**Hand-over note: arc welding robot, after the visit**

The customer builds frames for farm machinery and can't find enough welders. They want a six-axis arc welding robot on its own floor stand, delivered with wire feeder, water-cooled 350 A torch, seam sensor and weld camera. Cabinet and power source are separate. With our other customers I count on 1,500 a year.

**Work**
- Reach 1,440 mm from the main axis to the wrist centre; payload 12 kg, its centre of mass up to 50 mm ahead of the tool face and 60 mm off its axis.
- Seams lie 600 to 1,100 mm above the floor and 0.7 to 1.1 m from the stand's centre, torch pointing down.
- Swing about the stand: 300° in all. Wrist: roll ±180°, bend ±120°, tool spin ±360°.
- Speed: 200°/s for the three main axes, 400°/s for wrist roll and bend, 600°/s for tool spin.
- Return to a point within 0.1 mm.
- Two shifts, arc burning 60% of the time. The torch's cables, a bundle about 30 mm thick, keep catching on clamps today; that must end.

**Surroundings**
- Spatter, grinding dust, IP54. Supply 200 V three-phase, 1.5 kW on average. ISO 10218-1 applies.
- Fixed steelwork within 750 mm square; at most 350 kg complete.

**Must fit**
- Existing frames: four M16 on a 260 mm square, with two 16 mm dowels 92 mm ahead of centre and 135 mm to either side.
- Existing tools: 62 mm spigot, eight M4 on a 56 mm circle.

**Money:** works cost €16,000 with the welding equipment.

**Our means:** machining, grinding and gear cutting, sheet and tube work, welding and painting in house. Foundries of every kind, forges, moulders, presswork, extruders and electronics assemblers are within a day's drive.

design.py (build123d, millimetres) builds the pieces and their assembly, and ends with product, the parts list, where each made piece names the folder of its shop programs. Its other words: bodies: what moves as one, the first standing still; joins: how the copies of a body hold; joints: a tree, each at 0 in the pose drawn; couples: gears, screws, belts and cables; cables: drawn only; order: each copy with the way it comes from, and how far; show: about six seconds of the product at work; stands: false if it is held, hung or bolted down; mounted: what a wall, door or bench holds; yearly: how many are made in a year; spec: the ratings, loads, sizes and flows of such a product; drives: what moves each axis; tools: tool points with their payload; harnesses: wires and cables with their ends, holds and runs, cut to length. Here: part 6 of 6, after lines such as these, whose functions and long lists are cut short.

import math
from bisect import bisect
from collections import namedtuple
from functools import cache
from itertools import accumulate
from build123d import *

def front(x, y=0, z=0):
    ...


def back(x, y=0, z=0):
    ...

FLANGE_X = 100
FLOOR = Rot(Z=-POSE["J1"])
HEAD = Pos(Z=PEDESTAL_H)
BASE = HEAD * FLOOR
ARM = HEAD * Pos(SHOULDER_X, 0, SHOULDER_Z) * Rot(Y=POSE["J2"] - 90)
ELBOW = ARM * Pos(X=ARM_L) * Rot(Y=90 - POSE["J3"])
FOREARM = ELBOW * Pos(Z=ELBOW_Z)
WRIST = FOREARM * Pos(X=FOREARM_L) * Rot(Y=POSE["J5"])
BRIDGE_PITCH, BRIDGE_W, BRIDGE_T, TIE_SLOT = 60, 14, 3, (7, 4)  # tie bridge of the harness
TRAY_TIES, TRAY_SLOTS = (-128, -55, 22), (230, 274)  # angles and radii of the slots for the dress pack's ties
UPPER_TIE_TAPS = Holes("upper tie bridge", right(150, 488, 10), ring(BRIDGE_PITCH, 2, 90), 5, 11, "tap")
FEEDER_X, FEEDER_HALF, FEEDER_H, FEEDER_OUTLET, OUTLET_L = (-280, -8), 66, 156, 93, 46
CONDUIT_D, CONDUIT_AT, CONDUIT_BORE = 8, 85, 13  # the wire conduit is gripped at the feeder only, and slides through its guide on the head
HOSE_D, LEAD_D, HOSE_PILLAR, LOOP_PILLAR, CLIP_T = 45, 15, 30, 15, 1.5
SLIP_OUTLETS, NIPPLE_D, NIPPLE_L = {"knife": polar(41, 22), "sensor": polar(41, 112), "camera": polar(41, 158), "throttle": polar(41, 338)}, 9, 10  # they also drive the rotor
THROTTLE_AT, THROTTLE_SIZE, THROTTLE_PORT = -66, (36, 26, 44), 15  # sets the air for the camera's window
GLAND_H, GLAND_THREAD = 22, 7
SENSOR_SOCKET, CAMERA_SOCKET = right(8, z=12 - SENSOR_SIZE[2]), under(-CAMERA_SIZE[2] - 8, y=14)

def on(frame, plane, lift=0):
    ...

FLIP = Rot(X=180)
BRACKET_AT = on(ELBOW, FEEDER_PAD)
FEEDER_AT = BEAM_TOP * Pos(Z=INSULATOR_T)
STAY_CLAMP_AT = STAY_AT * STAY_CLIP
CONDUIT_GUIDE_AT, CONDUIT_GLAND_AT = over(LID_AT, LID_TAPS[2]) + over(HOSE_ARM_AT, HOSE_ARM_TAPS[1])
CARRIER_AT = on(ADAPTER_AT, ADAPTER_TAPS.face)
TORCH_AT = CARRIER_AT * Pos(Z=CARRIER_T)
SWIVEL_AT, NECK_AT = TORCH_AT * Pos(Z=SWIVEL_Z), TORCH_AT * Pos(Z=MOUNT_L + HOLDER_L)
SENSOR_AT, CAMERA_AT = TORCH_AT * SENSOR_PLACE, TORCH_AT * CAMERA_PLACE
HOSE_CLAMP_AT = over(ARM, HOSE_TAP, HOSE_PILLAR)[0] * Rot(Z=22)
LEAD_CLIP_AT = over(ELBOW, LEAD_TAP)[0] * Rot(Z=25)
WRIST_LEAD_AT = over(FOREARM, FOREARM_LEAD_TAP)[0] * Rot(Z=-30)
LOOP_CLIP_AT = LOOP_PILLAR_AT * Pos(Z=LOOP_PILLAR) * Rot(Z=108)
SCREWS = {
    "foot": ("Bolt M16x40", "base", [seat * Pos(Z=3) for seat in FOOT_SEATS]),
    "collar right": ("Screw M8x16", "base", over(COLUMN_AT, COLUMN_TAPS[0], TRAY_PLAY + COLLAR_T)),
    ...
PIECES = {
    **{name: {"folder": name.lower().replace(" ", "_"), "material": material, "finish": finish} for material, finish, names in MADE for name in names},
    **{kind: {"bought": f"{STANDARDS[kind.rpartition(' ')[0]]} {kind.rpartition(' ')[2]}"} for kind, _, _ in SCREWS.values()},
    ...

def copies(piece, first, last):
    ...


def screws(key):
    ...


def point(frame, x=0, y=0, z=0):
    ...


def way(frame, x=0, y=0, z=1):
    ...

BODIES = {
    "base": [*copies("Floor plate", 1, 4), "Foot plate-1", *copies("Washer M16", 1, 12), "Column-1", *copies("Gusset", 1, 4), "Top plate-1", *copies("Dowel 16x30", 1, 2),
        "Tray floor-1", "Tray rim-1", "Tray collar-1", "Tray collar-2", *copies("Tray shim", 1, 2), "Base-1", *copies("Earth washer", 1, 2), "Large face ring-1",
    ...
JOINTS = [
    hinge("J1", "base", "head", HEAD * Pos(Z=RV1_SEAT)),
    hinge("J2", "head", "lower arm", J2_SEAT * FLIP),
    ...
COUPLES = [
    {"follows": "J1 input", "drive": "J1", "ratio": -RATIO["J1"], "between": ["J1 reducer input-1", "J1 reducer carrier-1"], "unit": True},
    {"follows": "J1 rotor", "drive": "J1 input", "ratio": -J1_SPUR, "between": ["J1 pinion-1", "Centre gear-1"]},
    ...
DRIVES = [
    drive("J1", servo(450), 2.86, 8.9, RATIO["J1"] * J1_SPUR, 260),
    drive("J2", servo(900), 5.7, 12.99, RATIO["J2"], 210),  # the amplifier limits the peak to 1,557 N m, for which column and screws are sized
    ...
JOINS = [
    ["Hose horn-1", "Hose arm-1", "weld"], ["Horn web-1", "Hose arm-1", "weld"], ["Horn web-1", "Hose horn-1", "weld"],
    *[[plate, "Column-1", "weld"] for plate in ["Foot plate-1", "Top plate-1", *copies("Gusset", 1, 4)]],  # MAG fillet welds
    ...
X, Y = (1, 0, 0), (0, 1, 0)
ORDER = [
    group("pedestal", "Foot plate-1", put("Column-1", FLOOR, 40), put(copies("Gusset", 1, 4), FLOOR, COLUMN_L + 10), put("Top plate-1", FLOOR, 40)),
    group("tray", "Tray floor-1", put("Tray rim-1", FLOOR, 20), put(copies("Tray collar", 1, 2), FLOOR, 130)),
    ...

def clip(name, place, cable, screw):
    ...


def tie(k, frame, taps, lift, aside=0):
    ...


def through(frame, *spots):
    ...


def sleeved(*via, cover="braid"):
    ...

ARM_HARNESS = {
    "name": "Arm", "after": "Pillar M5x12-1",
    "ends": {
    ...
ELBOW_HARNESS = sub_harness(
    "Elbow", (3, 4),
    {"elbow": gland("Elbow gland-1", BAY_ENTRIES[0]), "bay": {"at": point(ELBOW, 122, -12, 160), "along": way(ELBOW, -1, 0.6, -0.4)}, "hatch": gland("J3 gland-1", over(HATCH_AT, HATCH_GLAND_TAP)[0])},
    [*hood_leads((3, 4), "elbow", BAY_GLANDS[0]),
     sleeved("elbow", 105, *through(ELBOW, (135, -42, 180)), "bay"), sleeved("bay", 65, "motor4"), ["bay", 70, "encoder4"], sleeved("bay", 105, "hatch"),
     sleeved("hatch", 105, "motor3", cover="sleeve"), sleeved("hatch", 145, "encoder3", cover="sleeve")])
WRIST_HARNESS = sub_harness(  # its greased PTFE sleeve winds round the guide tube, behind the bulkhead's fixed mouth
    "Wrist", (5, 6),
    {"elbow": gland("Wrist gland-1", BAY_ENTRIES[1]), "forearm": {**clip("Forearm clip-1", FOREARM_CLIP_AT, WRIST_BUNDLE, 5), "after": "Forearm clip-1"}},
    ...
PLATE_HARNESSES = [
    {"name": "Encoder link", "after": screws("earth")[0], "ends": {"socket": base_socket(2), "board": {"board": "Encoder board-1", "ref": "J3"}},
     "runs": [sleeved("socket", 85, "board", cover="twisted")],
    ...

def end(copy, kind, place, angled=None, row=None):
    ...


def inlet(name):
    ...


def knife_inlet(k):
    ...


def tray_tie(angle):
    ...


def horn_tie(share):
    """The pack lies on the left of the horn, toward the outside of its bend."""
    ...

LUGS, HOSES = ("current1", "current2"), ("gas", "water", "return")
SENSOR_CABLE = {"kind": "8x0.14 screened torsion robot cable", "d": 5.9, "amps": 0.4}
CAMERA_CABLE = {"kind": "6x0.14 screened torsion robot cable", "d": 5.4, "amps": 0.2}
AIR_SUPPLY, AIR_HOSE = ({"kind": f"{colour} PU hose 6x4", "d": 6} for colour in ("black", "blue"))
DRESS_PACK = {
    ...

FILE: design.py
    "holds": {
        **{name: tray_tie(angle) for name, angle in zip(("tray mouth", "tray side", "tray"), TRAY_TIES)},
        "stay": clip("Hose clamp-2", STAY_CLAMP_AT, HOSE_D, 8), "clamp": clip("Hose clamp-1", HOSE_CLAMP_AT, HOSE_D, 8), "horn tip": horn_tie(0.9), "horn": horn_tie(0.32),
        "fan": {"at": point(BRACKET_AT, -428, 48, 66), "along": way(BRACKET_AT, 0.55, -0.05, 0.8)},
        "bridge": tie(3, ARM, UPPER_TIE_TAPS, BRIDGE_T + LEAD_D / 2, -LEAD_D),
        "crown": clip("Lead clip-1", LEAD_CLIP_AT, LEAD_D, 8), "knuckle": clip("Lead clip-2", WRIST_LEAD_AT, LEAD_D, 8), "fork": clip("Loop clip-1", LOOP_CLIP_AT, LEAD_D, 4),
    },
    "runs": [
        sleeved("source", 800, *through(FLOOR, (-300, -100, 85), (-300, -200, 170), (-300, -195, 330), (-260, -130, 440), (-200, -155, 510)), "tray mouth", cover="sleeve"),
        sleeved("tray mouth", 322, tray_tie(-92)["at"], "tray side", 340, tray_tie(-16)["at"], "tray", cover="sleeve"),
        sleeved("tray", 1200, *through(HEAD, (235, 90, -125), (140, 215, -125), (0, 262, -120), (-70, 255, -30), (0, 270, 90), (120, 215, 170)), "stay", cover="sleeve"),
        sleeved("stay", 1170, *through(HEAD, (265, 0, 190), (275, -70, 80), (245, -140, -5), (190, -215, 5), (151, -240, 90), (162, -240, 212), (208, -235, 342), (290, -230, 454)), "clamp", cover="sleeve"),
        sleeved("clamp", 945, *through(ARM, (315, -205, 60), (355, -120, 108), (350, -20, 70), (305, 55, 0), (235, 85, 10), (190, 65, 100)), "horn tip", cover="sleeve"),
        sleeved("horn tip", 188, horn_tie(0.6)["at"], "horn", cover="sleeve"), sleeved("horn", 119, "fan", cover="sleeve"),
        *[sleeved("fan", length, name, cover="sleeve") for name, length in zip(LUGS + HOSES, (166, 151, 161, 141, 131))],
        sleeved("horn", 320, *through(BRACKET_AT, (-465, 48, 70), (-485, 10, 145), (-430, -30, 160)), "control", cover="sleeve"),
        sleeved("clamp", 262, *through(ARM, (370, -196, 14)), "bridge", cover="brown sleeve"),
        sleeved("bridge", 530, *through(ARM, (560, -175, -8), (630, -205, -8)), *through(ELBOW, (43, -180, 108), (60, -105, 215)), "crown", cover="brown sleeve"),
        sleeved("crown", 555, *through(FOREARM, (225, 25, 98), (305, 120, 85), (400, 35, 100)), "knuckle", cover="brown sleeve"),
        sleeved("knuckle", 214, *through(FOREARM, (560, -90, 98), (630, -105, 80)), "fork", cover="brown sleeve"),
        sleeved("fork", 720, *through(WRIST, (20, -112, 32), (84, -132, 36), (164, -160, 50), (235, -168, 78), (285, -165, 130), (280, -155, 190), (225, -138, 212),
                                      (160, -112, 185), (115, -70, 125)), "ring", cover="brown sleeve"),
    ],
    "cables": [
        *[{"kind": "1x70 torsion robot cable", "d": 16, "from": "source", "to": lug, "cores": [["WELD", lug[-1], "1", "black", 135]]} for lug in LUGS],  # 350 A at 60% duty
        {"kind": "12x1.0 screened robot cable", "d": 14, "from": "source", "to": "control", "amps": 4},
        *[{"kind": "black rubber hose 14x8", "d": 14, "from": "source", "to": hose} for hose in HOSES],
        *[{**cable, "from": "source", "to": "ring"} for cable in (SENSOR_CABLE, CAMERA_CABLE, AIR_SUPPLY, AIR_SUPPLY)],
    ],
}
WIRED_ON = {"fitted_in_place": True}  # field-wired plugs go on after their leads have passed the bracket
SENSOR_LEADS = [  # from the slip ring's rotor
    {"name": f"{name.capitalize()} lead", "ends": {"ring": end("Slip ring rotor-1", "lead", CARRIER_AT * Pos(*SLIP_OUTLETS[name], NIPPLE_L)), name: plug},
     "runs": [["ring", length, *through(TORCH_AT, *spots), name]], "cables": [{**cable, "from": "ring", "to": name}]}
    for name, plug, cable, length, spots in (
        ("sensor", end("Seam sensor-1", "M12 8", on(SENSOR_AT, SENSOR_SOCKET), (-1, 0, 0), Y) | WIRED_ON, SENSOR_CABLE, 185, [(-30, 60, 36), (-58, 110, 22)]),
        ("camera", end("Weld camera-1", "M8 6", on(CAMERA_AT, CAMERA_SOCKET), (0, -1, 0), X) | WIRED_ON, CAMERA_CABLE, 120, [(-42, 22, 60), (-48, 42, 80)]),
        ("knife", end("Air knife-1", "fitting", knife_inlet(1)), AIR_HOSE, 165, [(52, 50, 70)]),
        ("throttle", end("Air throttle-1", "fitting", on(TORCH_AT, front(THROTTLE_SIZE[0] / 2, THROTTLE_AT, THROTTLE_PORT))), AIR_HOSE, 115, [(52, -40, 38)]))]
CAMERA_AIR = {
    "name": "Camera air",
    "ends": {"throttle": end("Air throttle-1", "fitting", on(TORCH_AT, back(-THROTTLE_SIZE[0] / 2, THROTTLE_AT, THROTTLE_PORT))), "knife": end("Air knife-2", "fitting", knife_inlet(2))},
    "runs": [["throttle", 105, "knife"]],
    "cables": [{**AIR_HOSE, "from": "throttle", "to": "knife"}],
}

TORCH_CABLE = {  # three fine-stranded power ropes, four hoses and the collision switch's pair slide in an open aramid braid, and end in the feeder's central connector
    "name": "Torch cable",
    "ends": {"feeder": end("Feeder outlet-1", "fitting", on(FEEDER_AT, front(FEEDER_X[1] + OUTLET_L, z=FEEDER_OUTLET))), "torch": end("Torch swivel-1", "fitting", SWIVEL_AT * FLIP)},
    "runs": [sleeved("feeder", 830, *through(FOREARM, (250, 0, 0), (500, 0, 0), (612, 0, -15)), *through(WRIST, (100, 0, 0)), "torch")],
    "wires": [*[["WELD", f"feeder.{pin}", f"torch.{pin}", "16 mm2 silicone black", 90] for pin in (1, 2, 3)],  # 350 A at 60% duty
              ["CRASH_24V", "feeder.4", "torch.4", "AWG24 silicone brown", 0.02], ["CRASH_IN", "feeder.5", "torch.5", "AWG24 silicone white", 0.02]],
    "cables": [{"kind": f"black {use} hose 6x4", "d": 6, "from": "feeder", "to": "torch"} for use in ("wire liner", *HOSES)],
}
HARNESSES = [ARM_HARNESS, ELBOW_HARNESS, WRIST_HARNESS, *PLATE_HARNESSES, TORCH_CABLE, DRESS_PACK, *SENSOR_LEADS, CAMERA_AIR]
CABLES = [{"d": CONDUIT_D, "finish": "black plastic", "through": [  # the Bowden liner in which the welding wire slides from its drum to the feeder
    ["base", point(FLOOR, -420, 420, 8), way(FLOOR, 1, -1, 0.2)], ["base", point(BASE, -272, 172, 40), way(BASE, 0.3, -0.2, 1)],
    ["base", point(BASE, -236, 110, 182), way(BASE, 0.3, -1, 0.2)], ["head", point(CONDUIT_GUIDE_AT, z=-2), way(CONDUIT_GUIDE_AT, 0.35, 0, 1)],
    *[["elbow", point(CONDUIT_GLAND_AT, z=z), way(CONDUIT_GLAND_AT)] for z in (-GLAND_THREAD - 2, GLAND_H + 2)],
    ["elbow", point(inlet("wire")), way(FEEDER_AT, *X)]]}]

product = {
    "name": "Six-axis arc welding robot, 1,440 mm reach, on a pedestal",
    "yearly": 1500,
    "pieces": PIECES,
    "bodies": {body: names + [name for key in SCREWS if SCREWS[key][1] == body for name in screws(key)] for body, names in BODIES.items()},
    "joins": JOINS,
    "joints": JOINTS,
    "couples": COUPLES,
    "drives": DRIVES,
    "tools": [{"on": "Tool flange-1", "at": point(WRIST, FLANGE_X), "payload_kg": 12}],
    "harnesses": HARNESSES,
    "cables": CABLES,
    "order": ORDER,
    "show": [
        {"move": {"J2": -45, "J3": -20, "J5": -30}, "seconds": 1.0},
        {"move": {"J1": -45, "J4": 60, "J6": -150}, "seconds": 1.0},
        {"move": {"J1": -22, "J2": 2, "J3": 6, "J4": 25, "J5": 0, "J6": -40}, "seconds": 1.0},
        {"move": {"J1": 22, "J4": -25, "J6": 40}, "seconds": 2.5, "steady": True},
        {"move": {"J1": 130, "J2": -60, "J3": -35, "J4": -60, "J5": -45, "J6": 120}, "seconds": 1.2},
        {"move": {"J1": 0, "J2": 0, "J3": 0, "J4": 0, "J5": 0, "J6": 0}, "seconds": 1.3},
    ],
    "stands": False,
    "mounted": copies("Floor plate", 1, 4),
    "spec": {"grams": 306000, "volts": 200, "watts": 1500, "ip": 54, "mates": [["Tool flange-1", "PCD 56"], ["Base-1", "holes 260"]]},
}
